# 14-inch colour CRT video monitor for endoscopy and theatre

**Who needs it**
- Surgical teams watching an endoscope or room camera from a cart or shelf.

**What it must do**
- Show NTSC and PAL, as a 4:3 picture of at least 240 × 180 mm.
- Video response within 3 dB up to 10 MHz.
- 13 functions, each with its own control, worked with less than 3 N.
- Six continuous adjustments that keep their setting without power. Contrast, phase, chroma and brightness must find neutral by touch.
- Sound, and a signal lamp above the picture, lit from a remote console.
- Front on/off control that cuts both mains poles.

**Size and mass**
- At most 385 mm wide, 340 mm high and 500 mm deep, everything included except leads.
- At most 19 kg.

**Connections, at the rear**
- 14 BNC (video inputs end in 75 ohms), 7 phono, 3 mini-DIN, one 9-pin D-sub.
- One 5.5 mm DC outlet: 8 V, 0.8 A.
- IEC 60320 C14 inlet; two DIN 42801 equipotential pins.
- 100 to 240 V, at most 100 W.

**Place and handling**
- Rooms up to 35 °C; silent.
- Drips from above must stay out. Ventilation openings at most 4 mm wide.
- Metal that people can touch is earthed.
- Stands when tilted 10 degrees.
- Survives 10 g bumps as the cart crosses door sills.
- An upright flat surface pushed against the front, even one lower than the picture, stops at least 10 mm short of every control.
- People will lift by whatever stands out at the front. Each such piece takes half the set's weight upward, and a 100 N knock from the side.

**Volume**
- 4,000 a year. Processes and suppliers are open.

# The design

I measure x from the centre line, y back from the front face and z up from the shelf, all in millimetres.

**The tube sets the box**

A stock 14-inch, 90-degree tube has glass of 317 × 248, and with its steel band weighs 8.7 kg, over half of what I expect for the set. Its base ends 368 behind its face. Everything else fits round it.

The controls can go beside the picture or below it. The tube, its band and the structure beside it need a body 346 wide, or 349 over the side screws' heads. A 40 mm column of controls would make that 389, over the 385 allowed. So they go below, on a strip under a brow at z = 45. The height is then 45 + 6 + 248 + 8 = 307.

Under the tube there is room for boards, but not for both large ones flat. The main board is 240 × 200 and the power board 156 × 164. Turned the narrowest way they still need 200 + 156 = 356, and the tray's floor is 324 wide inside and 340 long. The main board lies flat and the power board stands upright at the right, on a steel shield. This also keeps mains wiring on one side, from inlet to power switch.

The neck board sits directly on the tube's pins, because long leads to the cathodes would add capacitance and cost response at 10 MHz. It reaches y = 387. Only the upper rear needs that depth, so the connector panel stays at y = 372 and a bulge above it runs back to 431. The sockets end at 390, so a wall behind the set meets the bulge first.

**Carrying 8.7 kg of glass**

The simplest mounting is to screw the tube's four lugs to the plastic bezel and let the bezel carry it. That puts a permanent load on warm plastic and leaves the tube's band unearthed. I keep the bezel bosses to locate the lugs, and lay a 1 mm galvanised steel bracket over the lugs on each side. The same four 4.8 mm screws pass through bracket and lug into the boss. The brackets take the weight to the tray, with the cover on or off. In a 10 g vertical bump each lug carries 8.7 × 98.1 / 4 = 213 N. At 12 mm from the bracket's web, its tab, 14 high and 1 thick, sees 213 × 12 / 32.7 = 78 MPa.

The bezel's opening follows the curved glass with a 1.5 mm gap, so nothing presses on the face. It is 296 × 200, which shows a 267 × 200 picture.

Tray and cover are 1 mm steel, painted, and together weigh about 3.5 kg. At 2 mm they would take the set from 16.7 to about 20 kg, over the limit. The cover is an inverted U that slips over the bezel's lip and ties tray, side brackets and rear cover together. The tray's sides step out at z = 33 into a ledge for the fingers, and the cover stops 2 mm above it.

**Protecting the controls**

The strip is recessed 20 behind the brow. The knobs stand 14 out of it and the power button 16, so the button is only 4 behind the brow, and a low shelf edge would pass under the brow and hit it. A deeper recess doesn't cure that. I put a steel guard handle at each end of the strip, reaching y = −18, which is 22 ahead of the button.

Each handle is 8 mm rod, held by two M4 screws through steel sleeves, so that the bezel's plastic isn't squeezed by the screws. Behind it a 2.5 mm bracket runs back to the tray with its web on edge. Lifting with 82 N (half of 16.7 kg), 64 ahead of the web's narrow section, gives 82 × 64 / 375 = 14 MPa. The 100 N side knock bends the web the weak way: 100 × 64 / 31 = about 205 MPa if the bezel helps not at all. That is the bracket's tightest sum, and the reason for 2.5 mm. The DX51D steel in the model guarantees no yield strength, so this bracket needs a grade that does, such as S250GD with 250 MPa.

The 13 keys press tactile switches rated 2.6 N at 0.25 mm travel. The six knobs turn potentiometers, which hold their setting without power; four have a centre click. The power button works a latching two-pole switch.

**Heat without a fan**

Silence rules out a fan, and drips rule out vents in the top. Air enters through 44 floor slots and leaves through 87 in the rear bulge, all 3 wide. A flame-retardant ABS carrier under the main board has a closed floor standing 4 above the tray. Air passes round it, but nothing falls from the board through the slots. The 8 V regulator, fed from 15 V, loses (15 − 8) × 0.8 = 5.6 W; on a 6 K/W sink that is 34 K above the inside air.

**Making it at 4,000 a year**

Bezel, rear cover and board carrier are injection moulded in flame-retardant ABS. The splayed opening, bosses and bulge would each be separate pieces in sheet. All three open in a two-plate mould, which asks for draft and no side holes. Keys and knobs are ABS, the power button its flame-retardant grade, and the lamp's lens clear polycarbonate.

The steel pieces are punched on a turret and bent to an inside radius of one thickness, with clinch nuts where thin sheet needs a thread. Connector panel, shield and brackets are galvanised, so that they conduct where they touch. The painted tray is masked at its earth contacts. The handles are bent from rod, tapped and plated. Tube, yoke, degaussing coil, flyback transformer, speaker, switches, potentiometers and sockets are bought.

**Building it face down**

1. Handles, their brackets, lens, speaker and the front boards go into the bezel.
2. The tube is lowered in, then side brackets and four screws, degaussing coil, wedges and yoke.
3. The tray, already carrying the main board, is screwed to the four brackets.
4. Power board on its shield, connector panel with the input board, neck board and anode cap follow. The picture is set up.
5. Top and rear covers, joined by five push rivets, slide on together. Six case screws and four rear screws hold them.

**Check against the brief**

- Size: met. 349 wide over the screw heads, 307 high, 449 deep with handles.
- Mass: met, 16.7 kg.
- Picture: met, 267 × 200. The opening is 11 lower than the tube's screen, and some dark glass shows at the sides.
- NTSC and PAL: to be tested. Traps separate colour instead of a comb filter, sync on green isn't handled, and the microcomputer's program is unwritten.
- 10 MHz within 3 dB: missed by my estimate, +4 to −4.3 dB for the neck amplifiers alone. Their peaking and load resistors have to be worked out afresh and the whole path measured, perhaps at the cost of more heat.
- Controls: 13 keys, six knobs, four with a centre click; met in number and kind. Under 3 N isn't shown: 2.6 N is the switches' nominal force, so their upper limit must come from the maker, and the keys' friction be measured.
- Sound and remote lamp: provided, to be tested.
- Both poles cut: met by the two-pole switch.
- Connections: met in number and kind. The 75 ohm loads and the 8 V outlet are to be measured. Nothing retains the mains plug, and a bump that loosens it would black out the picture during an operation; the inlet needs a wire clip over the plug.
- Supply: 80 W expected. Worked out at 230 V only, so 100 and 240 V are to be tested.
- 35 °C: to be tested.
- Silence: no fan; transformer noise is to be checked.
- Drips: no opening in the top, and a 5 mm lip behind the front seam; to be tested.
- Vents: met by the slots, 3 mm; missed by the gaps beside the tray's front cheeks, about 7 mm wide, and by the open front ends of its ledges, about 8. Each cheek needs a flange turned outward and each ledge a tab across its end, both low enough to slide in under the side brackets.
- Earthing: toothed washers earth the handle brackets, and the case screws' claws earth the cover; to be tested.
- 10-degree tilt: I estimate over 20; to be tested.
- 10 g bumps: to be tested, but not before the tube brackets change. Forwards or backwards, 213 N bends each tab the weak way: 213 × 12 / 2.33 = about 1,100 MPa without the bezel's help, far past yield. Each tab needs a gusset to its web, and the bezel's share has to be worked out. The power shield is braced only at its rear edge and may yield from about 14 g sideways. The feet are only stuck on, and their glue's strength in shear is still to be calculated.
- Guarding: met, 22 mm, for a surface that spans both handles; missed for one under 320 wide, which can pass between them. A low rail joining the handles has to stop one that rises from below, and take the handles' loads; button and knobs must end 10 behind the brow, for one that comes in above the rail. Fingers need a gap there, so an edge thin enough to enter it still reaches the controls, and the surgical teams must say whether their carts have one.
- Handle loads: to be tested. In lifting the bracket's web has ample margin, but its foot, the handle's screwed joints and the tray's 1 mm floor are not worked out, and must be before release; the side knock is the tighter case for the web.

**Open points**

The model that follows doesn't have these changes yet, and all six hold up its release:

- Neck amplifiers, rail with shorter button and knobs, and closed gaps at the tray's cheeks and ledges: without each, a target is missed.
- Plug clip: without it, the surgeon can lose the picture.
- Gussets on the tube brackets' tabs, and a guaranteed steel for the handle brackets: without them, a bump or a side knock may bend these pieces for good.

design.py (build123d, millimetres) builds the pieces and their assembly, and ends with product, the parts list, where each made piece names the folder of its shop programs. Its other words: bodies: what moves as one, the first standing still; joins: how the copies of a body hold; joints: a tree, each at 0 in the pose drawn; holds_by: the pair that keeps a setting, or hand, or load; stops: copies that meet at the end of a range; cables: drawn only; order: each copy with the way it comes from, and how far; show: about six seconds of the product at work; in_place: wound, tied or threaded where it sits; yearly: how many are made in a year; spec: the ratings, loads, sizes and flows of such a product. Part 1 of 2:

FILE: design.py
"""14-inch colour CRT video monitor. The front is at y = 0; cabinet pieces and boards share the cabinet's datums."""
from functools import cache
from math import atan2, degrees, hypot, radians, tan

from build123d import *


# Cabinet
width, top, depth = 346, 307, 372
sheet, wall, draft = 1, 3, 1  # steel is bent to an inside radius of its thickness
seam_y, cover_z = 56, 35
case_y, case_rear_y, case_high_z, case_low_z = 104, 322, 285, 52
case_screws = [(case_y, case_high_z), (case_y, case_low_z), (case_rear_y, case_low_z)]
cover_y, cover_play = (seam_y + 0.2, depth - 2.5), 0.3  # play at each side, for the paint
m4_clear, m3_clear, case_hole, tube_hole = 4.5, 3.4, 6, 5.5
clinch_d, small_clinch_d, stud_d = 5.4, 4.2, 4  # holes for M4 and M3 self-clinching nuts and M4 studs

# Bezel
brow_z, chin_z, strip_y, chin_y, lip = 45, 4.5, 20, 38, 5
screen_z, mouth, opening = 175, (329, 216), (296, 200)
tally_z, tally = 294.5, (22, 11)
cushion_t, cushion_gap = 3, 2  # firm closed-cell foam, 100 kPa when squeezed by a third, backs the lens with 20 N
field_z, field_deep, cloth_x, label_x = (13, 44), 0.5, (-149, -55.5), (-50, 149)
inside_y = strip_y + wall

# Controls
key, key_y, key_pitch, key_x, key_z, key_travel = 7, 18.5, 12, -42.5, (33.5, 22.5), 0.25
keys = [(key_x + i * key_pitch, z) for z in key_z for i in range(7) if (i, z) != (4, key_z[1])]
knob_d, knob_y, knob_pitch, knob_x, knob_z, knob_turn = 9, 6, 15, 46.5, 30, 150
knobs = [(knob_x + i * knob_pitch, knob_z) for i in range(6)]
button, button_y, button_at, button_travel, button_latch = 7.5, 4, (knob_x + 6 * knob_pitch, knob_z), 3, 2
play, cap_flange, cap_t = 0.5, 1.5, 1  # a cap is this free of the bezel all round and behind, and captive by its flange
cap_y = inside_y + play + cap_t
grip, rib, rib_room = 0.08, 0.8, 0.3  # crush ribs keep a cap from rattling on its stem
shaft_d, shaft_flat, plunger, stem = 6, 4.5, 2.4, 3.3  # standard flatted shaft, square tactile plunger and switch stem
stem_y, plunger_y, key_boss = 18, 25.7, (5.4, 4)  # their tips, and the boss by which a key reaches its plunger
rod, handle_x, handle_z, handle_y, handle_r = 8, 164, (14, 38), -14, 8
handle_legs, sleeve_d = [(s * handle_x, z) for s in (-1, 1) for z in handle_z], 6  # steel sleeves take the screws' pull off the plastic

# Tube: glass and lug centres of the standard 14-inch size, A34
face_y, face_gap, face_r, glass, glass_r = 14, 1.5, 800, (317, 248), 45
funnel = [(85, *glass, glass_r), (120, 285, 220, 50), (160, 215, 165, 60), (190, 134, 134, 62)]  # y, width, height, corner
cone = [(65, 190), (25, 240)]  # radius, y
neck_d, neck_end, base_d, base_long = 29.1, 372, 15, 10
lug_y, lug_t, lug_x, lug_z = 38, 2, 311.4 / 2, 243.2 / 2
lugs = [(s * lug_x, screen_z + v * lug_z) for s in (-1, 1) for v in (-1, 1)]
band_end, coil_d, coil_y, yoke_y, yoke_gap, wedge_wide = 68, 7, 109, 205, 4, 12
coil_loop = (304, 237, 49)  # inside width, height and corner: it lies round the funnel
tie_t, tie_wide, tie_slot, tie_z = 1, 3, (2, 4), (screen_z - 50, screen_z + 50)
tie_slots = [(coil_y + s * (coil_d + tie_t) / 2, z) for s in (-1, 1) for z in tie_z]

# Chassis
tray_x, tray_z, tray_y, ledge_y, ledge_z, flange_z = 163, 8, (30, 370), 62, 33, 68
flange_x = width / 2 - sheet - cover_play  # outside
floor_z, relief_y, relief_z, cheek_z = tray_z + sheet, ledge_y - 2, ledge_z - 3, brow_z - 1
foot_x = 138  # the front feet stand under the handle brackets
feet = [(s * foot_x, y) for s in (-1, 1) for y in (77, 340)]
floor_vents = [(x + 9 * i, y) for x in (-130, -20) for i in range(11) for y in (183, 250)]  # all under the main bracket, their baffle
vent = (3, 36)
stay_x, stay_y, stay_foot, tab_x, tab_z, emboss_d, dimple_d = 168, (46, 124), (66, 42, 142, 66), 150, (lug_z - 9, lug_z + 5), 14, 11
stay_z, stay_screws, braid_hole = (screen_z - tab_z[1], screen_z + tab_z[1]), [(78, 56), (130, 56)], (118, 145)
pad_high = flange_x - stay_x  # of the side bracket's pad; the tray's dimples are one sheet less deep
angle_t, angle_x, angle_y, angle_z = 2.5, (130, 152.5, 169), (45, 50, 104), (9.2, 14, 44)
angle_screws = [(foot_x, 58), (foot_x, 96)]
shield_x, shield_y, shield_top, shield_foot, arm_z, arm_x, arm_screw = 110, (180, 340), 192, 24, (106, 126), 127, (119, 116)
shield_screws = [(124, y) for y in (195, 260, 325)]
shield_vents = [(y, z) for y in range(215, 310, 10) for z in (80, 135)]
frame_x, frame_y, frame_t, frame_feet = (-152, 92), (128, 332), 2.5, 4
frame_screws = [(x, y) for x in (-85, 25) for y in (137, 323)]
clip_x, clip_y, clip_z, edging = 142, (125, 165), floor_z + 6, (70, 3, 5)

# Rear, with u to the right as seen from behind
rear_t, rear_flange, bulge, bulge_z, bulge_y = 2.5, 16, (296, 158), 209, 431
panel_y, horn_x, horn_long = depth, tray_x - sheet - 2, 24  # the rear cover bears on the outside of the top cover's flanges
panel_u, panel_top, panel_foot, window, window_z = 140, 136, 20, (250, 94), 76
panel_screws = [(x, panel_y - 12) for x in (-100, 0, 100)]
rear_screws = [(s * 133, z) for s in (-1, 1) for z in (30, 122)]
rivet_d, rivets = 4, [(x, top - 9) for x in (-140, 0, 140)] + [(s * (width / 2 - 9), 110) for s in (-1, 1)]
rear_vents = [(9 * i, bulge_z + 44 * k) for i in range(-14, 15) for k in (-1, 0, 1)]
row, col = (93, 69, 45), [-66 + 20 * i for i in range(6)]
bncs = [(u, row[0]) for u in col[:2]] + [(u, row[1]) for u in (*col, 82, 102)] + [(col[i], row[2]) for i in (0, 1, 2, 4)]
phonos = [(u, row[0]) for u in (*col[2:4], 60, 82)] + [(50, row[1]), (64, row[1]), (col[3], row[2])]
dins, dsub_at, dc_at = [(col[4], row[0]), (36, row[0]), (104, row[2])], (52, row[2]), (84, row[2])
bnc_d, phono_d, din_d, dc_d, dsub, dsub_pitch = 9.6, 8.3, 9.5, 8, (17, 8.4), 25  # BNC, phono, mini-DIN, 5.5 mm DC and DE-9 mating sizes
bnc_thread, bnc_flat, bnc_bush, post_thread, socket_play = 12.7, 12, 7, 2.85, 0.3  # 1/2-28 UNEF bush with a flat, 4-40 UNC jack post
jack_posts = [(dsub_at[0] + s * dsub_pitch / 2, dsub_at[1]) for s in (-1, 1)]
inlet_at, inlet_cut, inlet_pitch = (-100, 80), (20, 27.5), 40  # IEC 60320 C14
inlet_screws = [(inlet_at[0], inlet_at[1] + s * inlet_pitch / 2) for s in (-1, 1)]
earth_posts, panel_studs = [(-110, 42), (-91, 42)], [(-127, 70), (-127, 46)]
tray_stud = (146, 348)
standoff_d, input_standoff, power_standoff = 4.2, 12, 10

# Boards: outline (left, bottom, right, top) and screws, in the plane of each
laminate, board_hole = 1.6, 3.2  # the serial port and the 8 V supply have no boards of their own
control_y, control_edge = 33, (-57.5, 11, 128.5, 47)
pot_lug_x, pot_lug_d = 4.4, 2.2  # for the snap-in lugs of a standard 9 mm potentiometer
control_screws = [(-53, 28), (key_x + 4 * key_pitch, key_z[1]), (39, 15.5), (84, 15.5), (114, 15.5)]
switch_y, switch_edge, switch_screws = 43, (129, 14, 151, 46), [(button_at[0], knob_z + s * 12) for s in (-1, 1)]
tally_y, tally_edge, tally_screws = 8.5, (-32, 288, 32, 302), [(-19, tally_z), (19, tally_z)]
speaker_at, speaker_y, speaker_ears = (-104, 27), 31, 41
speaker_screws = [(speaker_at[0] + s * speaker_ears, speaker_at[1]) for s in (-1, 1)]
main_z, main_edge = 21, (-150, 130, 90, 330)
main_screws = [(x, y) for x in (-143, -30, 83) for y in (137, 230, 323)]
flyback_at, flyback_pitch = (-108, 282), 14
flyback_screws = [(flyback_at[0] + s * flyback_pitch / 2, flyback_at[1]) for s in (-1, 1)]
power_x, power_edge = shield_x + power_standoff, (182, 26, 338, 190)
power_screws = [(y, z) for y in (189, 331) for z in (33, 108, 183)]
input_y, input_edge = panel_y - input_standoff, (-82, 28, 122, 128)
input_screws = [(-56, 57), (-56, 110), (24, 57), (24, 110), (116, 57), (104, 110)]
neck_y, neck_edge = neck_end + 13, (-58, 140, 58, 246)
main_plugs = {"power": (78, 185), "control": (55, 142), "speaker": (10, 142), "tally": (-10, 142), "input": (50, 320), "video": (-5, 320), "neck": (-55, 318), "yoke": (-60, 205), "relay": (81, 308)}
power_plugs = {"mains": (328, 56), "switch": (283, 56), "degauss": (243, 33), "out": (215, 181), "relay": (312, 35)}
vh_pitch, switch_plug = 3.96, (146.5, knob_z)
mains_pins = {"mains": (1, -1), "degauss": (-1.5, 1.5), "switch": (3, 1, -1, -3)}  # in pitches from the middle: housings of 3, 4 and 7 ways
neck_plugs = {"video": (30, 146), "supply": (-28, 146), "screen": (-28, 168), "coating": (30, screen_z)}
control_plug, tally_plug, input_plug = (61.5, 17), (27.5, tally_z), (-16, 121)

# Power devices, each screwed to its heat sink on thermal grease
sinks = {"Large heat sink": (60, 20, 36), "Small heat sink": (32, 14, 30)}  # wide, deep, high
packages = {"TO-220": (10, 4.5, 1.3, 18.3, 3, 13), "TO-3PF": (15.5, 5.5, 3, 25.4, 4.5, 22)}  # wide, thick, tab, the hole's height, and the reach above and below it
coolers = {  # board, middle of the tab's back, turn (at 0 the sink lies toward +y), package, sink
    "Switcher": ("Power board", (276, 93), 180, "TO-220", "Large heat sink"),
    "Outlet regulator": ("Main board", (67, 272), -90, "TO-220", "Large heat sink"),
    "Field amplifier": ("Main board", (-75, 150), 180, "TO-220", "Small heat sink"),
    "Width transistor": ("Main board", (-118, 149), 180, "TO-220", "Small heat sink"),
    "Line transistor": ("Main board", (-122, 225), 180, "TO-3PF", "Small heat sink")}

BACK, FRONT, UP, DOWN, RIGHT, LEFT = (0, 1, 0), (0, -1, 0), (0, 0, 1), (0, 0, -1), (1, 0, 0), (-1, 0, 0)
STAND, HANG = (Align.CENTER, Align.CENTER, Align.MIN), (Align.CENTER, Align.CENTER, Align.MAX)


def front(y, z=0):
    """The upright plane at y, seen from the front."""
    return Plane((0, y, z), RIGHT, FRONT)


def rear(y, z=0):
    """The upright plane at y, seen from behind."""
    return Plane((0, y, z), LEFT, BACK)


def oblong(w, h, r=0):
    with BuildSketch() as s:
        RectangleRounded(w, h, r) if r else Rectangle(w, h)
    return s.sketch


def disc(d):
    return Face(Wire.make_circle(d / 2))


def span(x0, y0, x1, y1, r=0):
    """A rectangle between two corners."""
    return Pos((x0 + x1) / 2, (y0 + y1) / 2) * oblong(abs(x1 - x0), abs(y1 - y0), r)


def prism(plane, face, long, taper=0):
    with BuildPart() as p:
        with BuildSketch(plane):
            add(face)
        extrude(amount=long, taper=taper)
    return p.part


def folded(plane, middle, start, end, t=sheet):
    """Sheet whose middle runs through the given corners, from start to end along the plane's normal."""
    with BuildPart() as p:
        with BuildSketch(plane.offset(min(start, end))):
            with BuildLine():
                FilletPolyline(middle, radius=1.5 * t)
            trace(line_width=t)
        extrude(amount=abs(end - start), dir=plane.z_dir)
    return p.part


def turned(profile):
    with BuildPart() as p:
        with BuildSketch(Plane.XZ):
            Polygon(*profile, align=None)
        revolve(axis=Axis.Z)
    return p.part


def drafted(d, long, grow=0.5):
    """A post or pin, d across at z = 0, that grows by its draft on the way up."""
    return turned([(0, 0), (d / 2, 0), (d / 2 + long * tan(radians(grow)), long), (0, long)])


def on(plane, points, shape):
    return [plane.location * Pos(*p) * shape for p in points]


def bores(plane, points, d):
    """Holes through a wall that lies within 4 of the plane."""
    return on(plane, points, Solid.make_cylinder(d / 2, 8, Plane.XY.offset(-4)))


# ---- Mouldings

def splay(grow):
    """The funnel from the bezel's mouth back to the tube's curved face."""
    outline = oblong(opening[0] + 2 * grow, opening[1] + 2 * grow, 4 + grow)
    core = prism(front(lug_y, screen_z), outline, lug_y) & behind_face(face_gap)
    rim = core.faces().filter_by(GeomType.CYLINDER).sort_by(SortBy.AREA)[-1].outer_wire()
    first = front(0, screen_z).location * oblong(mouth[0] + 2 * grow, mouth[1] + 2 * grow, 1 + grow)
    last = front(lug_y, screen_z).location * outline
    return Solid.make_loft([first.wire(), rim, last.wire()], ruled=True)


def behind_face(gap=0):
    return Solid.make_cylinder(face_r + gap, top, Plane((0, face_y + face_r, 0)))


@cache
def bezel_body():
    """The bezel's outer shape, with the recesses of its front."""
    half = width / 2
    with BuildPart() as p:
        add(prism(front(seam_y), span(-half, chin_z, half, top, 2), seam_y, draft))
        add(prism(rear(-1), span(-half - 5, -5, half + 5, brow_z + 0.4), strip_y + 1, draft), mode=Mode.SUBTRACT)
        fillet(p.faces().sort_by(Axis.Y)[0].edges(), 0.8)
        add(splay(0), mode=Mode.SUBTRACT)
        for x0, x1 in (cloth_x, label_x):
            add(prism(front(strip_y + field_deep), span(x0, field_z[0], x1, field_z[1], 1), field_deep), mode=Mode.SUBTRACT)
    return p.part


def make_bezel():
    half, end = width / 2, seam_y + lip
    room = half - wall + lip * tan(radians(draft))
    with BuildPart() as p:
        add(bezel_body())
        add(prism(rear(seam_y), span(-flange_x, brow_z + 1, flange_x, top - half + flange_x, 1.5), lip, 6))  # the lip's taper leads the cover on
        with BuildPart(mode=Mode.SUBTRACT):  # the hollow back
            add(prism(front(end), span(-room, brow_z + wall - 1.3, room, top - half + room, 2), end - wall, draft))
            add(prism(front(end), span(-room, chin_z + wall - 0.5, room, brow_z + 0.4, 1.5), end - inside_y, draft))
            add(prism(front(end), span(-tray_x - 1, brow_z - 5, tray_x + 1, brow_z + 10), end - inside_y, draft))
            add(prism(front(end), span(-half - 5, -5, half + 5, brow_z + 0.4), end - chin_y, draft))
            add(splay(wall + 0.3) - behind_face(face_gap), mode=Mode.SUBTRACT)
        for x, z in lugs:  # tube bosses, ribbed to the side walls and flattened to clear the brow's floor
            out, boss = (1 if x > 0 else -1), on(front(lug_y), [(x, z)], drafted(9.6, lug_y - 2))[0]
            add(boss & prism(front(lug_y), span(-half, screen_z - lug_z - 4, half, top), lug_y, -0.5))
            add(prism(front(lug_y - 2), span(x, z - 0.7, out * (half - 2.4), z + 0.7), lug_y - 4, -0.5))
            add(on(front(lug_y), [(x, z)], drafted(3.9, lug_y - wall, -0.5)), mode=Mode.SUBTRACT)
        for y, root, points in ((control_y, inside_y, control_screws), (switch_y, inside_y, switch_screws), (speaker_y, inside_y, speaker_screws), (tally_y, wall, tally_screws)):
            add(on(front(y), points, drafted(6, y - root + 0.5)))  # board and speaker bosses
            add(on(front(y), points, drafted(2.4, y - root + 0.7, -0.5)), mode=Mode.SUBTRACT)
        with BuildSketch(front(inside_y)):
            with Locations(keys):
                RectangleRounded(key + 2 * play, key + 2 * play, 0.6)
            with Locations(knobs):
                Circle(knob_d / 2 + play)
            with Locations(button_at):
                RectangleRounded(button + 2 * play, button + 2 * play, 0.6)
            with Locations(handle_legs):
                Circle((sleeve_d + play) / 2)
            with Locations(speaker_at), GridLocations(6, 0, 11, 1):
                SlotOverall(20, 3, rotation=90)  # sound slots
        extrude(amount=wall, mode=Mode.SUBTRACT)
        add(prism(front(wall, tally_z), oblong(tally[0] + 0.3, tally[1] + 0.3, 0.6), wall), mode=Mode.SUBTRACT)
    return p.part


def bulge_body(inset=0):
    face = oblong(bulge[0] - 2 * inset, bulge[1] - 2 * inset, 12 - inset)
    with BuildPart() as p:
        add(prism(rear(panel_y, bulge_z), face, bulge_y - inset - panel_y, 3))
        fillet(p.faces().sort_by(Axis.Y)[-1].edges(), 4 - inset)
    return p.part


def make_rear_cover():
    half, high, rim = width / 2 - 2, top - 2, (width / 2 - rear_flange - 0.5, top - rear_flange - 0.5)
    with BuildPart() as p:
        with BuildSketch(rear(panel_y)):
            add(span(-half, ledge_z, half, high, 2))
            add(span(-tray_x, tray_z, tray_x, flange_z, 2))
            with Locations((0, window_z)):
                RectangleRounded(*window, 4, mode=Mode.SUBTRACT)
        extrude(amount=rear_t)
        add(bulge_body())
        add(bulge_body(rear_t), mode=Mode.SUBTRACT)
        with BuildSketch(front(panel_y)):  # a rim inside the top cover's flanges
            add(span(-rim[0], flange_z + 4, *rim, 3))
            add(span(-rim[0] + 1.8, flange_z, rim[0] - 1.8, rim[1] - 1.8, 1.2), mode=Mode.SUBTRACT)
        extrude(amount=3)
        with BuildSketch(front(panel_y)):  # beads close the gap to the tray's end, beside the connector panel
            add(span(-tray_x, tray_z, tray_x, ledge_z, 2))
            add([span(-tray_x + rear_t, tray_z + rear_t, tray_x - rear_t, flange_z), span(-panel_u - 1, 0, panel_u + 1, flange_z)], mode=Mode.SUBTRACT)
        extrude(amount=panel_y - tray_y[1] - 0.3)
        for s in (-1, 1):  # horns ride up on the tray's floor and bring the screw holes into line
            for y, thick, z in ((0, 2, floor_z + 0.1), (5, 1.9, floor_z + 0.2), (horn_long, 1.4, floor_z + 10)):
                with BuildSketch(front(panel_y - y)):
                    add(span(s * horn_x - thick / 2, z, s * horn_x + thick / 2, floor_z + 16 - y / 50))
            loft(ruled=True)
        with BuildSketch(rear(bulge_y - rear_t)):
            with Locations(rear_vents):
                SlotOverall(vent[1], vent[0], rotation=90)
        extrude(amount=rear_t, mode=Mode.SUBTRACT)
        add(bores(rear(panel_y), rear_screws, m4_clear) + bores(rear(panel_y), rivets, rivet_d + 1), mode=Mode.SUBTRACT)
    return p.part


def make_main_bracket():
    """A closed floor on feet: air passes round it, and nothing drops from the board through the tray's vents."""
    (x0, x1), (y0, y1), high = frame_x, frame_y, main_z - floor_z - frame_feet
    with BuildPart() as p:
        add(prism(Plane.XY, span(x0, y0, x1, y1, 6), frame_t))
        with BuildSketch(Plane.XY.offset(frame_t)):
            add(span(x0, y0, x1, y1, 6))
            add(span(x0 + 2, y0 + 2, x1 - 2, y1 - 2, 4), mode=Mode.SUBTRACT)
        extrude(amount=2, taper=1)
        for points, tall in ((main_screws + [flyback_at], high), (frame_screws, high - 3)):  # one boss props the flyback transformer
            add(on(Plane.XY.offset(tall), points, Rot(X=180) * drafted(6, tall)))
            add(on(Plane.XY.offset(-frame_feet), points, drafted(6, frame_feet)))
            add(on(Plane.XY.offset(tall), points, Solid.make_cylinder(1.2, tall + frame_feet, Plane.YX)), mode=Mode.SUBTRACT)
    return p.part


skirt, skirt_long, cushion_window = (tally[0] + 4, tally[1] + 3), tally_y - cushion_gap - wall, (tally[0] - 2, tally[1] - 3)


def make_tally_lens():
    """The cushion presses its skirt against the bezel."""
    with BuildPart() as p:
        add(prism(Plane.XY, oblong(*skirt, 1.5), skirt_long, draft))  # skirt
        add(prism(Plane.XY.offset(skirt_long), oblong(*tally, 0.5), wall, draft))
        add(prism(Plane.XY, oblong(tally[0], tally[1] - 1, 0.5), skirt_long - 2, draft), mode=Mode.SUBTRACT)
        add(prism(Plane.XY, oblong(tally[0] - 3.5, tally[1] - 3.5, 0.5), skirt_long + wall - 2, draft), mode=Mode.SUBTRACT)
    return p.part


def make_tally_cushion():
    return prism(Plane.XY, oblong(*skirt, 1) - oblong(*cushion_window, 1), cushion_t)


def cap(outline, face_y, stem_outline, tip_y, slope=draft, boss=(0, 0)):
    """A key, knob or button, standing on its flange. Both outlines take the amount by which they grow."""
    long, seat, mouth_z = cap_y - face_y, cap_y - tip_y, -boss[1]
    ribbed = stem_outline(-grip) + (stem_outline(rib_room) - oblong(rib, 20) - oblong(20, rib))
    lead_in = offset(stem_outline(0), rib_room + 0.1)
    with BuildPart() as p:
        add(prism(Plane.XY.offset(cap_t), outline(0), long - cap_t, slope))
        fillet(p.faces().sort_by(Axis.Z)[-1].edges(), 0.4)
        add(prism(Plane.XY, outline(2 * cap_flange), cap_t))  # flange, boss, lead-in, seat and core
        if mouth_z:
            add(Pos(Z=mouth_z) * drafted(*boss, draft))
        add(prism(Plane.XY.offset(mouth_z), lead_in, cap_t, 10), mode=Mode.SUBTRACT)
        add(prism(Plane.XY.offset(mouth_z + cap_t), ribbed, seat - mouth_z - cap_t), mode=Mode.SUBTRACT)
        add(prism(Plane.XY.offset(seat), stem_outline(-0.7), long - seat - 2, slope), mode=Mode.SUBTRACT)
    return p.part


def make_key():
    """The square plunger sets it square to its hole."""
    return cap(lambda g: oblong(key + g, key + g, 0.6), key_y, lambda g: oblong(plunger + g, plunger + g), plunger_y, boss=key_boss)


def flatted(d, flat):
    with BuildSketch() as s:
        Circle(d / 2)
        add(span(-d, flat - d / 2, d, d), mode=Mode.SUBTRACT)
    return s.sketch


def make_knob():
    """The whole flat bears, and carries the torque."""
    with BuildPart() as p:
        add(cap(lambda g: disc(knob_d + g), knob_y, lambda g: flatted(shaft_d + g, shaft_flat + (g - grip) / 2), stem_y))
        add(prism(Plane.XY.offset(cap_y - knob_y), span(-0.4, 0.5, 0.4, knob_d / 2 - 1), -0.3), mode=Mode.SUBTRACT)  # index line, upright at mid-travel
    return p.part


def make_power_button():
    return cap(lambda g: oblong(button + g, button + g, 0.8), button_y, lambda g: oblong(stem + g, stem + g), stem_y, draft / 2)


def make_yoke_wedge():
    """Lies along x on the funnel; the yoke's mouth is at x = 0."""
    with BuildPart() as p:
        with BuildSketch(Plane.XZ):
            Polygon((-18, 0), (8, 0), (8, 1.5), (-6, 5.5), (-18, 5.5), align=None)
        extrude(amount=wedge_wide / 2, both=True)
    return p.part

# ---- Sheet and rod

def make_top_cover():
    x, z, y = (width - sheet) / 2, top - sheet / 2, depth - sheet / 2
    with BuildPart() as p:
        add(folded(Plane.XZ, [(-x, cover_z), (-x, z), (x, z), (x, cover_z)], -cover_y[0], -cover_y[1]))
        add(folded(Plane.YZ, [(y - 5, z), (y, z), (y, top - rear_flange)], -x + rear_flange, x - rear_flange))  # rear flanges
        for s in (-1, 1):
            add(folded(Plane.XY, [(s * x, y - 5), (s * x, y), (s * (width / 2 - rear_flange), y)], cover_z, z - rear_flange))
            add(bores(Plane.YZ.offset(s * x), case_screws, case_hole), mode=Mode.SUBTRACT)
        add(bores(rear(y), rivets, rivet_d + 0.1), mode=Mode.SUBTRACT)
    return p.part


handle_bracket_screws = [(s * x, y) for s in (-1, 1) for x, y in angle_screws]
floor_holes = [(handle_bracket_screws + shield_screws + panel_screws, m4_clear), (frame_screws, m3_clear), ([tray_stud], stud_d)]


def emboss(d, high):
    return turned([(0, 0), (d / 2 + high, 0), (d / 2, high), (0, high)])


def make_bottom_tray():
    x, out, z, ledge = tray_x - sheet / 2, flange_x - sheet / 2, tray_z + sheet / 2, ledge_z + sheet / 2
    with BuildPart() as p:
        for y0, y1, side in ((tray_y[0], relief_y, [(x, z), (x, cheek_z)]), (relief_y, ledge_y, [(x, z), (x, relief_z)]), (ledge_y, tray_y[1], [(x, z), (x, ledge), (out, ledge), (out, flange_z)])):
            add(folded(Plane.XZ, [(-a, b) for a, b in side[::-1]] + side, -y0, -y1))
        for s in (-1, 1):  # dimples reach the side brackets, and sink their screws under the cover
            dimple = Rot(X=90 + 90 * s) * emboss(dimple_d, pad_high - sheet)
            add(on(Plane.YZ.offset(s * (flange_x - sheet)), stay_screws, dimple))
            add(on(Plane.YZ.offset(s * flange_x), stay_screws, dimple), mode=Mode.SUBTRACT)
            add(bores(Plane.YZ.offset(s * stay_x), stay_screws, m4_clear) + bores(Plane.YZ.offset(s * out), case_screws[1:], clinch_d), mode=Mode.SUBTRACT)
        with BuildSketch(Plane.XY.offset(tray_z)):
            with Locations(floor_vents):
                SlotOverall(vent[1], vent[0], rotation=90)
            for points, d in floor_holes:
                with Locations(points):
                    Circle(d / 2)
        extrude(amount=sheet, mode=Mode.SUBTRACT)
    return p.part


stay_tabs = [sorted(screen_z + v * z for z in tab_z) for v in (-1, 1)]
stay_holes = [(stay_screws, clinch_d), ([case_screws[1]], 8), ([braid_hole], 3)]  # the case screw's tip passes free


def make_right_side_bracket():
    """Carries the tube's lugs on the tray, with the cover on or off."""
    x, y, pad = stay_x - sheet / 2, lug_y + lug_t + sheet / 2, emboss(emboss_d, pad_high)
    with BuildPart() as p:
        with BuildSketch(Plane.YZ.offset(stay_x - sheet)):
            add(span(stay_y[0], stay_z[0], stay_y[1], stay_z[1]))
            add(span(*stay_foot))
            with Locations(tie_slots):
                Rectangle(*tie_slot, mode=Mode.SUBTRACT)
            for points, d in stay_holes:
                with Locations(points):
                    Circle(d / 2, mode=Mode.SUBTRACT)
        extrude(amount=sheet)
        for tab in stay_tabs:
            add(folded(Plane.XY, [(x, stay_y[0]), (x, y), (tab_x, y)], *tab))
        add(bores(front(y), lugs[2:], tube_hole), mode=Mode.SUBTRACT)
        add(on(Plane.YZ.offset(stay_x), case_screws[:1], pad))
        add(on(Plane.YZ.offset(stay_x - sheet), case_screws[:1], pad) + bores(Plane.YZ.offset(flange_x), case_screws[:1], clinch_d), mode=Mode.SUBTRACT)
    return p.part


def make_left_side_bracket():
    return mirror(make_right_side_bracket(), Plane.YZ)


def make_right_handle_bracket():
    """Backs the handle, and joins the bezel to the tray by a web that stands on edge."""
    (x0, x1, x2), (y0, y1, y2), (z0, z1, z2) = angle_x, angle_y, angle_z
    x, y, z = x1 + angle_t / 2, inside_y + angle_t / 2, floor_z + angle_t / 2
    with BuildPart() as p:
        add(folded(Plane.XY, [(x2, y), (x, y), (x, y0)], z0, z2, angle_t))
        add(prism(Plane.YZ.offset(x1), span(y0, z1, y1, z2), angle_t))
        add(folded(Plane.XZ, [(x, z2), (x, z), (x0, z)], -y1, -y2, angle_t))
        add(bores(Plane.XY.offset(z), angle_screws, clinch_d) + bores(front(y), handle_legs[2:], m4_clear), mode=Mode.SUBTRACT)
    return p.part


def make_left_handle_bracket():
    return mirror(make_right_handle_bracket(), Plane.YZ)


def make_power_shield():
    x, y, z = shield_x + sheet / 2, panel_y - 1.5 * sheet, floor_z + sheet / 2
    with BuildPart() as p:
        add(folded(Plane.XZ, [(x, shield_top), (x, z), (shield_x + shield_foot, z)], -shield_y[0], -shield_y[1]))
        add(folded(Plane.XY, [(x, shield_y[1]), (x, y), (arm_x, y)], *arm_z))
        add(bores(Plane.XY.offset(z), shield_screws, clinch_d) + bores(front(y), [arm_screw], clinch_d) + bores(Plane.YZ.offset(x), power_screws, standoff_d), mode=Mode.SUBTRACT)
        with BuildSketch(Plane.YZ.offset(shield_x)):
            with Locations(shield_vents):
                SlotOverall(vent[1], vent[0], rotation=90)
        extrude(amount=sheet, mode=Mode.SUBTRACT)
    return p.part


din_barrel, bnc_hole = din_d + 2.5, (bnc_thread + 0.2, bnc_flat + 0.2)
panel_holes = [(phonos, phono_d + socket_play), (dins, din_barrel + socket_play), ([dc_at], dc_d + socket_play), (jack_posts, 3.1), (earth_posts, 6.4), (panel_studs, stud_d),
               (input_screws, standoff_d), (rear_screws, clinch_d), (inlet_screws, small_clinch_d), ([(-arm_screw[0], arm_screw[1])], m4_clear)]
panel_windows = [(inlet_at, inlet_cut), (dsub_at, (19, 11))]


def make_connector_panel():
    y, z = panel_y - sheet / 2, floor_z + sheet / 2
    with BuildPart() as p:
        add(folded(Plane.YZ, [(y, panel_top), (y, z), (panel_y - panel_foot, z)], -panel_u, panel_u))
        add(bores(Plane.XY.offset(z), panel_screws, clinch_d), mode=Mode.SUBTRACT)
        with BuildSketch(rear(panel_y - sheet)):
            for points, d in panel_holes:
                with Locations(points):
                    Circle(d / 2)
            with Locations(bncs):
                add(flatted(*bnc_hole))
            for at, size in panel_windows:
                with Locations(at):
                    RectangleRounded(*size, 1)
        extrude(amount=sheet, mode=Mode.SUBTRACT)
    return p.part


handle_pitch, handle_reach, handle_tap, handle_drill = handle_z[1] - handle_z[0], strip_y - handle_y, 8, 11


def make_guard_handle():
    with BuildPart() as p:
        with BuildLine(Plane.YZ):
            FilletPolyline((0, 0), (0, handle_reach), (handle_pitch, handle_reach), (handle_pitch, 0), radius=handle_r)
        with BuildSketch():
            Circle(rod / 2)
        sweep()
        tapped = turned([(0, 0), (2, 0), (2, handle_tap), (1.65, handle_tap), (1.65, handle_drill), (0, handle_drill + 1)])  # M4
        add(on(Plane.XY, [(0, 0), (0, handle_pitch)], tapped), mode=Mode.SUBTRACT)
    return p.part


def field(x):
    """Corners of an inlay in a recess of the control strip."""
    return x[0] + 0.2, field_z[0] + 0.2, x[1] - 0.2, field_z[1] - 0.2


def make_control_label():
    with BuildPart() as p:
        with BuildSketch():
            add(span(*field(label_x), 1))
            for points, side in ((keys, key), ([button_at], button)):
                with Locations(points):
                    RectangleRounded(side + 2 * play, side + 2 * play, 0.6, mode=Mode.SUBTRACT)
            with Locations(knobs):
                Circle(knob_d / 2 + play, mode=Mode.SUBTRACT)
        extrude(amount=field_deep)
    return p.part


def make_speaker_cloth():
    return prism(Plane.XY, span(*field(cloth_x), 1), field_deep)


# ---- Boards

def board(edge, screws, pot_holes=()):
    with BuildPart() as p:
        with BuildSketch():
            add(span(*edge))
            for at, d in [(at, board_hole) for at in screws] + [(at, pot_lug_d) for at in pot_holes]:
                with Locations(at):
                    Circle(d / 2, mode=Mode.SUBTRACT)
        extrude(amount=laminate)
    return p.part


def make_main_board():
    return board(main_edge, main_screws + flyback_screws)


def make_power_board():
    return board(power_edge, power_screws)


def make_input_board():
    return board(input_edge, input_screws)


def make_neck_board():
    return board(neck_edge, [])


def make_control_board():
    return board(control_edge, control_screws, [(x + s * pot_lug_x, z) for x, z in knobs for s in (-1, 1)])


def make_switch_board():
    return board(switch_edge, switch_screws)


def make_tally_board():
    return board(tally_edge, tally_screws)



tube_axis = rear(0, screen_z)  # local z is the product's y
anode = Plane((0, (funnel[1][0] + funnel[2][0]) / 2, screen_z + (funnel[1][2] + funnel[2][2]) / 4), RIGHT, (0, (funnel[1][2] - funnel[2][2]) / 2, funnel[2][0] - funnel[1][0]))
cone_slope = (cone[0][0] - cone[1][0]) / (cone[1][1] - cone[0][1])
mouth_r = cone[0][0] - (yoke_y - cone[0][1]) * cone_slope


def make_picture_tube():
    with BuildPart() as p:
        add(prism(tube_axis, oblong(*glass, glass_r), funnel[0][0]))
        add(behind_face(), mode=Mode.INTERSECT)
        for y, w, h, r in funnel:
            with BuildSketch(tube_axis.offset(y)):
                RectangleRounded(w, h, r)
        loft(ruled=True)
        end = neck_end + base_long
        add(tube_axis.location * turned([(0, cone[0][1]), *cone, (neck_d / 2, 268), (neck_d / 2, neck_end), (base_d / 2, neck_end), (base_d / 2, end), (0, end)]))
        add(anode.location * turned([(0, -4), (4.5, -4), (4.5, -1.5), (3, -1.5), (3, 4), (0, 4)]), mode=Mode.SUBTRACT)  # anode button
    return p.part


def make_tube_band():
    with BuildPart() as p:
        add(prism(tube_axis.offset(lug_y - 2), oblong(glass[0] + 4, glass[1] + 4, glass_r + 2), band_end - lug_y + 2))
        with BuildSketch(rear(lug_y)):
            for x, z in lugs:
                with Locations((x, z)):
                    SlotCenterPoint((-8 * x / lug_x, -8 * (z - screen_z) / lug_z), (0, 0), 12)
                    Circle(3.25, mode=Mode.SUBTRACT)
        extrude(amount=lug_t)
        add(prism(tube_axis, oblong(*glass, glass_r), band_end), mode=Mode.SUBTRACT)
    return p.part


def make_degaussing_coil():
    with BuildPart() as p:
        with BuildSketch():
            RectangleRounded(coil_loop[0] + 2 * coil_d, coil_loop[1] + 2 * coil_d, coil_loop[2] + coil_d)
            RectangleRounded(*coil_loop, mode=Mode.SUBTRACT)
        extrude(amount=coil_d / 2, both=True)
        fillet(p.edges().filter_by(Plane.XY), 2.5)
    return p.part


def make_coil_tie():
    """Runs round the coil and the web between two slots of the side bracket; its spacer keeps them apart."""
    x, half = coil_loop[0] / 2, coil_d / 2
    with BuildPart() as p:
        with BuildSketch():
            add(span(x - tie_t, -half - tie_t, stay_x + tie_t, half + tie_t, tie_t))
            add([span(x, -half, x + coil_d, half), span(stay_x - sheet, -half, stay_x, half)], mode=Mode.SUBTRACT)
        extrude(amount=tie_wide / 2, both=True)
    return p.part


def make_deflection_yoke():
    """Flare, ferrite core, terminal box, neck clamp and three pairs of magnet rings."""
    bore = neck_d / 2
    with BuildPart() as p:
        add(turned([(mouth_r + yoke_gap, 0), (66, 0), (66, 10), (56, 14), (40, 48), (40, 66), (20, 70), (20, 112), (bore, 112), (bore, 70), (cone[1][0] + yoke_gap, cone[1][1] - yoke_y)]))
        with Locations((0, 50, 42)):
            Box(44, 20, 44)
        for i in range(6):
            with BuildSketch(Plane.XY.offset(84 + 4 * i)):
                Circle(25)
                with PolarLocations(27, 1, 50 + 16 * i):
                    SlotOverall(16, 6)
                Circle(19, mode=Mode.SUBTRACT)
            extrude(amount=3)
    return p.part


def make_anode_cap():
    return turned([(0, -3.5), (2.5, -3.5), (3.5, -1.5), (3, -1.5), (3, 0), (21, 0), (21, 1), (8, 6), (6, 11), (0, 11)])


def make_tube_socket():
    return turned([(0, 0), (18, 0), (18, neck_y - neck_end), (base_d / 2, neck_y - neck_end), (base_d / 2, 2.5), (0, 2.5)])


def make_flyback():
    with BuildPart() as p:
        Cylinder(22, 68, align=STAND)
        with Locations((0, 22, 6)):
            Box(16, 28, 56, align=STAND)
        with Locations((-22, 0, 14)):
            Box(16, 30, 48, align=STAND)
        with Locations((0, 0, 68)):
            Cylinder(5, 14, align=STAND)
        with GridLocations(flyback_pitch, 0, 2, 1):
            Cylinder(1.2, 9, align=STAND, mode=Mode.SUBTRACT)
    return p.part


def make_speaker():
    with BuildPart() as p:
        add(prism(Plane.XY, oblong(70, 28, 10), speaker_y - inside_y))
        add(prism(Plane.XY.offset(speaker_y - inside_y), oblong(64, 22, 8), -3), mode=Mode.SUBTRACT)
        add(prism(Plane.XY, oblong(2 * speaker_ears + 8, 14, 4), -laminate))
        Cylinder(11, 14, align=HANG)
        add(bores(Plane.XY, [(-speaker_ears, 0), (speaker_ears, 0)], board_hole), mode=Mode.SUBTRACT)
    return p.part


def housing(size, stem_face, seat):
    """The case of a switch or potentiometer, open down to its seat."""
    with BuildPart() as p:
        Box(*size, align=STAND)
        add(prism(Plane.XY.offset(seat), stem_face, size[2]), mode=Mode.SUBTRACT)
    return p.part


def make_potentiometer_shaft():
    with BuildPart() as p:
        add(prism(Plane.XY.offset(1), disc(shaft_d), control_y - cap_y - 1.5))
        add(prism(Plane.XY.offset(1), flatted(shaft_d, shaft_flat), control_y - stem_y - 1))
    return p.part


def heat_sink(name):
    """A finned profile that stands on the board. Its face is at y = 0, with tapped holes for both packages."""
    wide, deep, high = sinks[name]
    fins = 2 * (wide // 14)
    with BuildPart() as p:
        with BuildSketch():
            add(span(-wide / 2, 0, wide / 2, 4))
            with Locations((0, deep / 2)), GridLocations((wide - 1.5) / (fins - 1), 0, fins, 1):
                Rectangle(1.5, deep)
        extrude(amount=high)
        add(bores(front(2), [(0, package[3]) for package in packages.values()], 3), mode=Mode.SUBTRACT)
    return p.part


def power_device(name):
    """Stands on its legs, with the back of its tab at y = 0."""
    wide, thick, tab, hole_z, above, below = packages[coolers[name][3]]
    with BuildPart() as p:
        add(prism(front(0), span(-wide / 2, hole_z - below, wide / 2, hole_z + above), tab))
        add(prism(front(0), span(-wide / 2, hole_z - below, wide / 2, hole_z - 4), thick))
        with Locations((0, -3, 0)), GridLocations(wide / 3, 0, 3, 1):
            Box(1, 0.6, hole_z - below, align=STAND)
            Cone(1.4, 0.7, 0.8, align=STAND)  # solder
        add(bores(front(0), [(0, hole_z)], 3.6), mode=Mode.SUBTRACT)
    return p.part


socket_high = input_standoff - sheet


def socket(body_d, barrel_d, long, bore_d):
    """A board socket: its body bears on the panel, and its barrel fills the hole, so that the panel takes the lead's pull."""
    end = socket_high + long
    return turned([(0, 0), (body_d / 2, 0), (body_d / 2, socket_high), (barrel_d / 2, socket_high), (barrel_d / 2, end), (bore_d / 2, end), (bore_d / 2, end - 8), (0, end - 8)])


def make_bnc_socket():
    long = 19
    with BuildPart() as p:
        add(socket(15, bnc_d, long, 8.3))
        add(prism(Plane.XY.offset(socket_high), flatted(bnc_thread, bnc_flat), bnc_bush))
        with Locations([(s * (bnc_d / 2 + 0.1), 0, socket_high + long - 4) for s in (-1, 1)]):
            Cylinder(1, 1.4, rotation=(0, 90, 0))
    return p.part


def make_serial_socket():
    with BuildPart() as p:
        Box(31, 12.5, socket_high, align=STAND)
        with BuildSketch(Plane.XY.offset(socket_high)) as s:
            Trapezoid(*dsub, 80, rotation=180)
            fillet(s.vertices(), 2)
        extrude(amount=6)
        with Locations((0, 0, socket_high)), GridLocations(dsub_pitch, 0, 2, 1):
            Cylinder(post_thread / 2, 7, align=HANG, mode=Mode.SUBTRACT)
    return p.part


def make_jack_post():
    with BuildPart() as p:
        add(nut(post_thread, 4.75, 4.8))
        Cylinder(post_thread / 2, 6, align=HANG)
        Cylinder(2, 0.8, align=STAND)
    return p.part


inlet_flange, inlet_sink = 3, 6.72  # ISO 10642 countersinks: the plug's body passes over the screws


def make_mains_inlet():
    with BuildPart() as p:
        add(prism(Plane.XY, oblong(22.5, inlet_pitch + 10, 6), inlet_flange))
        Box(inlet_cut[0] - 0.8, inlet_cut[1] - 0.8, 17, align=HANG)
        with Locations((0, 0, inlet_flange)):
            Box(16.5, 24.5, 17, align=HANG, mode=Mode.SUBTRACT)
            with GridLocations(0, inlet_pitch, 1, 2):
                CounterSinkHole(m3_clear / 2, inlet_sink / 2, counter_sink_angle=90)
        with Locations((2, -7, -2), (2, 7, -2), (-2, 0, 0)):
            Box(4, 2, 24, align=HANG)
    return p.part


def make_inlet_screw():
    with BuildPart() as p:
        add(turned([(0, -8), (1.2, -8), (1.5, -7.7), (1.5, 1.5 - inlet_sink / 2), (inlet_sink / 2, 0), (0, 0)]))
        with BuildSketch():
            RegularPolygon(1, 6, major_radius=False)
        extrude(amount=-1.1, mode=Mode.SUBTRACT)
    return p.part


def make_earth_terminal():
    """Equipotential pin, 6 mm to DIN 42801, with an M6 shank."""
    with BuildPart() as p:
        add(turned([(0, -10), (3, -10), (3, 17), (2, 18), (0, 18)]))
        add(nut(4, 12, 3))
    return p.part


def ring(outer, bore, high, z=0):
    return turned([(bore / 2, z), (outer / 2, z), (outer / 2, z + high), (bore / 2, z + high)])


def make_earth_lug():
    with BuildPart() as p:
        add(ring(8, 4.3, 0.8))
        with Locations((0, 9, 0)):
            Box(4, 12, 0.8, align=STAND)
    return p.part


def screw(d, long, head_d, head_h, point=0):
    """A cross-recessed screw; a tapping screw has a point."""
    tip = [(0.1 * d, -long), (d / 2, point - long)] if point else [(0.38 * d, -long), (d / 2, 0.12 * d - long)]
    with BuildPart() as p:
        add(turned([(0, -long), *tip, (d / 2, 0), (head_d / 2, 0), (head_d / 2, 0.5 * head_h), (0.3 * head_d, head_h), (0, head_h)]))
        with Locations((0, 0, head_h)):
            Box(d, d / 5, head_h / 2, align=HANG, mode=Mode.SUBTRACT)
            Box(d / 5, d, head_h / 2, align=HANG, mode=Mode.SUBTRACT)
    return p.part


machine_screws = {"Handle screw": (4, 12), "Handle bracket screw": (4, 8), "Floor screw": (4, 6), "Shield screw": (4, 6), "Rear screw": (4, 8),
                  "Power board screw": (3, 6), "Input board screw": (3, 6), "Heat sink screw": (3, 8)}
lock_washers = {"Handle bracket screw": "external-tooth"}  # its teeth earth bracket and handle to the tray


def locked(name):
    """A pan screw on its captive lock washer, which is a fifth of the thread thick."""
    d, long = machine_screws[name]
    return Pos(Z=d / 5) * screw(d, long, *{3: (5.6, 2.4), 4: (8, 3.1)}[d]) + ring(1.9 * d, d - 0.1, d / 5)


def make_cable_clip():
    with BuildPart() as p:
        Box(20, 20, 1.5, align=STAND)
        with BuildSketch(front(2.5, clip_z - floor_z)):
            RectangleRounded(11, 11, 2)
            RectangleRounded(8.5, 8.5, 1, mode=Mode.SUBTRACT)
        extrude(amount=5)
    return p.part

def make_edge_guard():
    """Sits on an edge that lies along x."""
    with BuildPart() as p:
        with Locations((0, 0, 1)):
            Box(*edging, align=HANG)
        Box(edging[0], sheet, edging[2], align=HANG, mode=Mode.SUBTRACT)
    return p.part


def nut(d, flats, high):
    with BuildPart() as p:
        with BuildSketch():
            RegularPolygon(flats / 2, 6, major_radius=False)
            Circle(d / 2, mode=Mode.SUBTRACT)
        extrude(amount=high)
    return p.part


def make_push_rivet():
    r, through = rivet_d / 2, sheet + rear_t
    return turned([(0, -through - 4), (r - 0.6, -through - 4), (r + 0.4, -through - 0.5), (r + 0.4, -through), (r, -through), (r, 0), (4, 0), (4, 0.8), (2.5, 1.6), (0, 1.6)])


def at(point, way):
    """A round piece's place, with its z along way."""
    return Plane(point, z_dir=way).location


def behind(y, points, shape):
    """Copies at (x, z), their heads toward the rear."""
    return on(rear(y), [(-x, z) for x, z in points], shape)


hands = ((-1, "Left"), (1, "Right"))
clinch_nuts = [  # holder, seat and the way the nut stands
    *[(f"{hand} side bracket", (s * (x - sheet), *yz), (-s, 0, 0)) for s, hand in hands for x, points in ((flange_x, case_screws[:1]), (stay_x, stay_screws)) for yz in points],
    *[(f"{hand} handle bracket", (s * x, y, floor_z + angle_t), UP) for s, hand in hands for x, y in angle_screws],
    *[("Bottom tray", (s * (flange_x - sheet), *yz), (-s, 0, 0)) for s in (-1, 1) for yz in case_screws[1:]],
    *[(holder, (x, y, floor_z + sheet), UP) for holder, points in (("Power shield", shield_screws), ("Connector panel", panel_screws)) for x, y in points],
    ("Power shield", (arm_screw[0], panel_y - 2 * sheet, arm_screw[1]), FRONT),
    *[("Connector panel", (-u, panel_y - sheet, z), FRONT) for u, z in rear_screws]]
earths = [  # holder and the bare face round each earth stud; the lug's tail lies along y
    *[("Connector panel", Plane((-u, panel_y - sheet, z), RIGHT, FRONT)) for u, z in panel_studs],
    ("Bottom tray", Plane((*tray_stud, floor_z)))]
board_tops = {"Main board": Plane.XY.offset(main_z + laminate), "Power board": Plane.YZ.offset(power_x + laminate)}
seats = {name: board_tops[holder].location * Pos(*xy) * Rot(Z=turn) for name, (holder, xy, turn, *_) in coolers.items()}
plain_knobs, detent_knobs = [knobs[0], knobs[-1]], knobs[1:-1]  # contrast, phase, chroma and brightness click at mid-travel

if __name__ == "__main__":
    small, case_screw, handle = screw(2.9, 9.5, 5.5, 2.4, 2.3), screw(4, 6, 15, 1.6), make_guard_handle()
    pot, tab_screws = housing((9.8, 11, 6.8), disc(shaft_d + 0.1), 1), [seats[n] * at((0, -packages[c[3]][2], packages[c[3]][3]), FRONT) for n, c in coolers.items()]
    guard_places = [Plane((shield_x + sheet / 2, shield_y[0] + edging[0] / 2 + 2, shield_top), BACK, UP), Plane((shield_x + sheet / 2, shield_y[1], arm_z[0] - edging[0] / 2 - 8), UP, BACK)]
    wedge_places = [tube_axis.location * Rot(Z=a) * Pos(mouth_r, 0, yoke_y) * Rot(Y=degrees(atan2(1, cone_slope))) * Rot(Z=180) * Pos(Z=-0.1) for a in (30, 150, 270)]
    assembly = Compound(children=[
        Location() * make_bezel(),  # Bezel-1
        Location() * make_top_cover(),  # Top cover-1
        Location() * make_bottom_tray(),  # Bottom tray-1
        Location() * make_rear_cover(),  # Rear cover-1
        Location() * make_connector_panel(),  # Connector panel-1
        Location() * make_power_shield(),  # Power shield-1
        Location() * make_left_side_bracket(),  # Left side bracket-1
        Location() * make_right_side_bracket(),  # Right side bracket-1
        Location() * make_left_handle_bracket(),  # Left handle bracket-1
        Location() * make_right_handle_bracket(),  # Right handle bracket-1
        Pos(Z=floor_z + frame_feet) * make_main_bracket(),  # Main bracket-1
        *on(front(strip_y), [(s * handle_x, handle_z[0]) for s in (-1, 1)], handle),  # Guard handle
        front(tally_y - cushion_gap, tally_z).location * make_tally_lens(),  # Tally lens-1
        front(tally_y, tally_z).location * make_tally_cushion(),  # Tally cushion-1
        front(strip_y + field_deep).location * make_control_label(),  # Control label-1
        front(strip_y + field_deep).location * make_speaker_cloth(),  # Speaker cloth-1
        *on(front(cap_y), keys, make_key()),  # Key
        *on(front(cap_y), knobs, make_knob()),  # Knob
        *on(front(cap_y), [button_at], make_power_button()),  # Power button
        *[place * make_yoke_wedge() for place in wedge_places],  # Yoke wedge
        Pos(Z=main_z) * make_main_board(),  # Main board-1
        Plane.YZ.offset(power_x).location * make_power_board(),  # Power board-1
        rear(input_y - laminate).location * make_input_board(),  # Input board-1
        front(neck_y + laminate).location * make_neck_board(),  # Neck board-1
        front(control_y + laminate).location * make_control_board(),  # Control board-1
        front(switch_y + laminate).location * make_switch_board(),  # Switch board-1
        front(tally_y + laminate).location * make_tally_board(),  # Tally board-1
        Location() * make_picture_tube(),
        Location() * make_tube_band(),  # Tube band-1
        tube_axis.offset(coil_y).location * make_degaussing_coil(),  # Degaussing coil-1
        *[Pos(0, coil_y, z) * Rot(Z=a) * make_coil_tie() for a in (180, 0) for z in tie_z],  # Coil tie
        tube_axis.offset(yoke_y).location * make_deflection_yoke(),  # Deflection yoke-1
        anode.location * make_anode_cap(),  # Anode cap-1
        front(neck_y, screen_z).location * make_tube_socket(),  # Tube socket-1
        Pos(*flyback_at, main_z + laminate) * make_flyback(),  # Flyback transformer-1
        seats["Switcher"] * power_device("Switcher"),  # Switcher-1
        seats["Outlet regulator"] * power_device("Outlet regulator"),  # Outlet regulator-1
        seats["Field amplifier"] * power_device("Field amplifier"),  # Field amplifier-1
        seats["Width transistor"] * power_device("Width transistor"),  # Width transistor-1
        seats["Line transistor"] * power_device("Line transistor"),  # Line transistor-1
        *[seats[n] * heat_sink(c[4]) for n, c in coolers.items() if c[4] == "Large heat sink"],  # Large heat sink
        *[seats[n] * heat_sink(c[4]) for n, c in coolers.items() if c[4] == "Small heat sink"],  # Small heat sink
        *[place * locked("Heat sink screw") for place in tab_screws],  # Heat sink screw
        front(speaker_y).location * Pos(*speaker_at) * make_speaker(),  # Speaker-1
        *on(front(control_y), keys, housing((6, 6, 3.6), oblong(plunger + 0.1, plunger + 0.1), 1)),  # Key switch
        *on(front(control_y - 1 - key_travel), keys, Box(plunger, plunger, control_y - plunger_y - 1 - key_travel, align=STAND)),  # Key plunger
        *on(front(control_y), plain_knobs, pot),  # Potentiometer
        *on(front(control_y), plain_knobs, make_potentiometer_shaft()),  # Potentiometer shaft
        *on(front(control_y), detent_knobs, pot),  # Detent potentiometer
        *on(front(control_y), detent_knobs, make_potentiometer_shaft()),  # Detent potentiometer shaft
        *on(front(switch_y), [button_at], housing((13, 13, 14), oblong(stem + 0.1, stem + 0.1), 1)),  # Mains switch
        *on(front(switch_y - 1 - button_travel), [button_at], Box(stem, stem, switch_y - stem_y - 1 - button_travel, align=STAND)),  # Mains switch stem
        *on(rear(input_y), bncs, make_bnc_socket()),  # BNC socket
        *on(rear(panel_y), bncs, nut(bnc_thread, 14.3, 3)),  # BNC nut
        *on(rear(input_y), phonos, socket(11.5, phono_d, 9, 3.3)),  # Phono socket
        *on(rear(input_y), dins, socket(14.5, din_barrel, 2, din_d)),  # Mini-DIN socket
        *on(rear(input_y), [dc_at], socket(11, dc_d, 2, 5.6)),  # DC socket
        *on(rear(input_y), [dsub_at], make_serial_socket()),  # Serial socket
        *on(rear(panel_y), jack_posts, make_jack_post()),  # Jack post
        *on(rear(panel_y), [inlet_at], make_mains_inlet()),  # Mains inlet
        *on(rear(panel_y), earth_posts, make_earth_terminal()),  # Earth terminal
        *[at((-u, panel_y - sheet, z), FRONT) * ring(11, 6.4, 0.7) for u, z in earth_posts],  # Terminal washer
        *[at((-u, panel_y - sheet - 0.7, z), FRONT) * nut(6, 10, 5.2) for u, z in earth_posts],  # Terminal nut
        *[face.offset(-sheet).location * Cylinder(stud_d / 2, 8, align=STAND) for _, face in earths],  # Earth stud
        *[face.location * make_earth_lug() for _, face in earths],  # Earth lug
        *[face.offset(0.8).location * ring(8, 4.3, 0.5) for _, face in earths],  # Earth washer
        *[face.offset(1.3).location * nut(4, 7, 3.2) for _, face in earths],  # Earth nut
        *[at((-u, panel_y, z), FRONT) * ring(standoff_d, 3, input_standoff) for u, z in input_screws],  # Input standoff
        *on(Plane.YZ.offset(shield_x), power_screws, ring(standoff_d, 3, power_standoff)),  # Power standoff
        *[at(seat, way) * (ring(7.9, 4, 2) + ring(clinch_d, 4, 0.9, -0.9)) for _, seat, way in clinch_nuts],  # Clinch nut
        *[at((-u, panel_y - sheet, z), FRONT) * (ring(6.3, 3, 1.5) + ring(small_clinch_d, 3, 0.9, -0.9)) for u, z in inlet_screws],  # Inlet nut
        *on(front(inside_y), handle_legs, ring(sleeve_d, 4.2, wall)),  # Handle sleeve
        *[Pos(clip_x, y, floor_z) * make_cable_clip() for y in clip_y],  # Cable clip
        *[place.location * make_edge_guard() for place in guard_places],  # Edge guard
        *on(Plane.XY.offset(tray_z), feet, Cone(8.4, 10, tray_z, align=HANG)),  # Foot
        *on(rear(panel_y + rear_t), rivets, make_push_rivet()),  # Push rivet
        *[at((s * width / 2, y, z), way) * case_screw for s, way in ((-1, LEFT), (1, RIGHT)) for y, z in case_screws],  # Case screw
        *[at((s * (stay_x + sheet), y, z), (s, 0, 0)) * screw(4, 6, 8.3, 2.3) for s in (-1, 1) for y, z in stay_screws],  # Side bracket screw
        *behind(tally_y + laminate, tally_screws, screw(2.9, 6.5, 5.5, 2.4, 2.3)),  # Tally screw
        *behind(lug_y + lug_t + sheet, lugs, screw(4.8, 19, 9.1, 4, 3.8)),  # Tube screw
        *behind(inside_y + angle_t, handle_legs, locked("Handle screw")),  # Handle screw
        *[c for y, points in ((speaker_y, speaker_screws), (control_y, control_screws), (switch_y, switch_screws)) for c in behind(y + laminate, points, small)],  # Bezel screw
        *on(Plane.XY.offset(main_z + laminate), main_screws, small),  # Main board screw
        *[at((x, y, main_z), DOWN) * small for x, y in flyback_screws],  # Flyback screw
        *[at((x, y, tray_z), DOWN) * small for x, y in frame_screws],  # Bracket screw
        *[at((x, y, tray_z), DOWN) * locked("Handle bracket screw") for x, y in handle_bracket_screws],  # Handle bracket screw
        *[at((x, y, tray_z), DOWN) * locked("Floor screw") for x, y in shield_screws + panel_screws],  # Floor screw
        *on(Plane.YZ.offset(power_x + laminate), power_screws, locked("Power board screw")),  # Power board screw
        *[at((-u, input_y - laminate, z), FRONT) * locked("Input board screw") for u, z in input_screws],  # Input board screw
        *on(rear(panel_y + inlet_flange), inlet_screws, make_inlet_screw()),  # Inlet screw
        *behind(panel_y, [arm_screw], locked("Shield screw")),  # Shield screw
        *on(rear(panel_y + rear_t), rear_screws, locked("Rear screw")),  # Rear screw
    ])


def copies(name, count, first=1):
    return [f"{name}-{i}" for i in range(first, first + count)]


def put(way, travel, *names):
    return {"put": [c for n in names for c in ([n] if isinstance(n, str) else n)], "from": way, "travel": travel}


def fitted(holder):
    """The steps that give a sheet piece its clinch nuts and earth studs."""
    return ([{"put": [f"{holder}-1"]}] + [put(way, 10, f"Clinch nut-{i}") for i, (name, _, way) in enumerate(clinch_nuts, 1) if name == holder]
            + [put(tuple(-face.z_dir), 15, f"Earth stud-{i}") for i, (name, face) in enumerate(earths, 1) if name == holder])


def earthed(*studs):
    return [put(tuple(earths[i - 1][1].z_dir), 15, f"Earth {part}-{i}") for i in studs for part in ("lug", "washer", "nut")]


def cooled(holder):
    """Each device is screwed to its sink first, and the pair is then soldered in, so that its legs carry no stress."""
    return [step for i, (name, sink) in enumerate(zip(coolers, sink_copies), 1) if coolers[name][0] == holder for way in [tuple(round(v) for v in -Plane(seats[name]).y_dir)]
            for step in ({"group": name, "steps": [{"put": [sink]}, put(way, 10, f"{name}-1"), put(way, 15, f"Heat sink screw-{i}")]}, put(tuple(board_tops[holder].z_dir), 10, f"@{name}"))]


def thread(male, d, z0, z1, x=0):
    pitch = {3: 0.5, 4: 0.7, 6: 1, post_thread: 25.4 / 40, bnc_thread: 25.4 / 28}[d]
    return {"male": male, "d": d, "pitch": round(pitch, 3), "from": [x, 0, z0], "to": [x, 0, z1]}


def male(d, long):
    return [thread(True, d, 0, -long)]


def made(names, material, finish):
    return {name: {"folder": name.lower().replace(" ", "_"), "material": material, "finish": finish} for name in names.split(", ")}
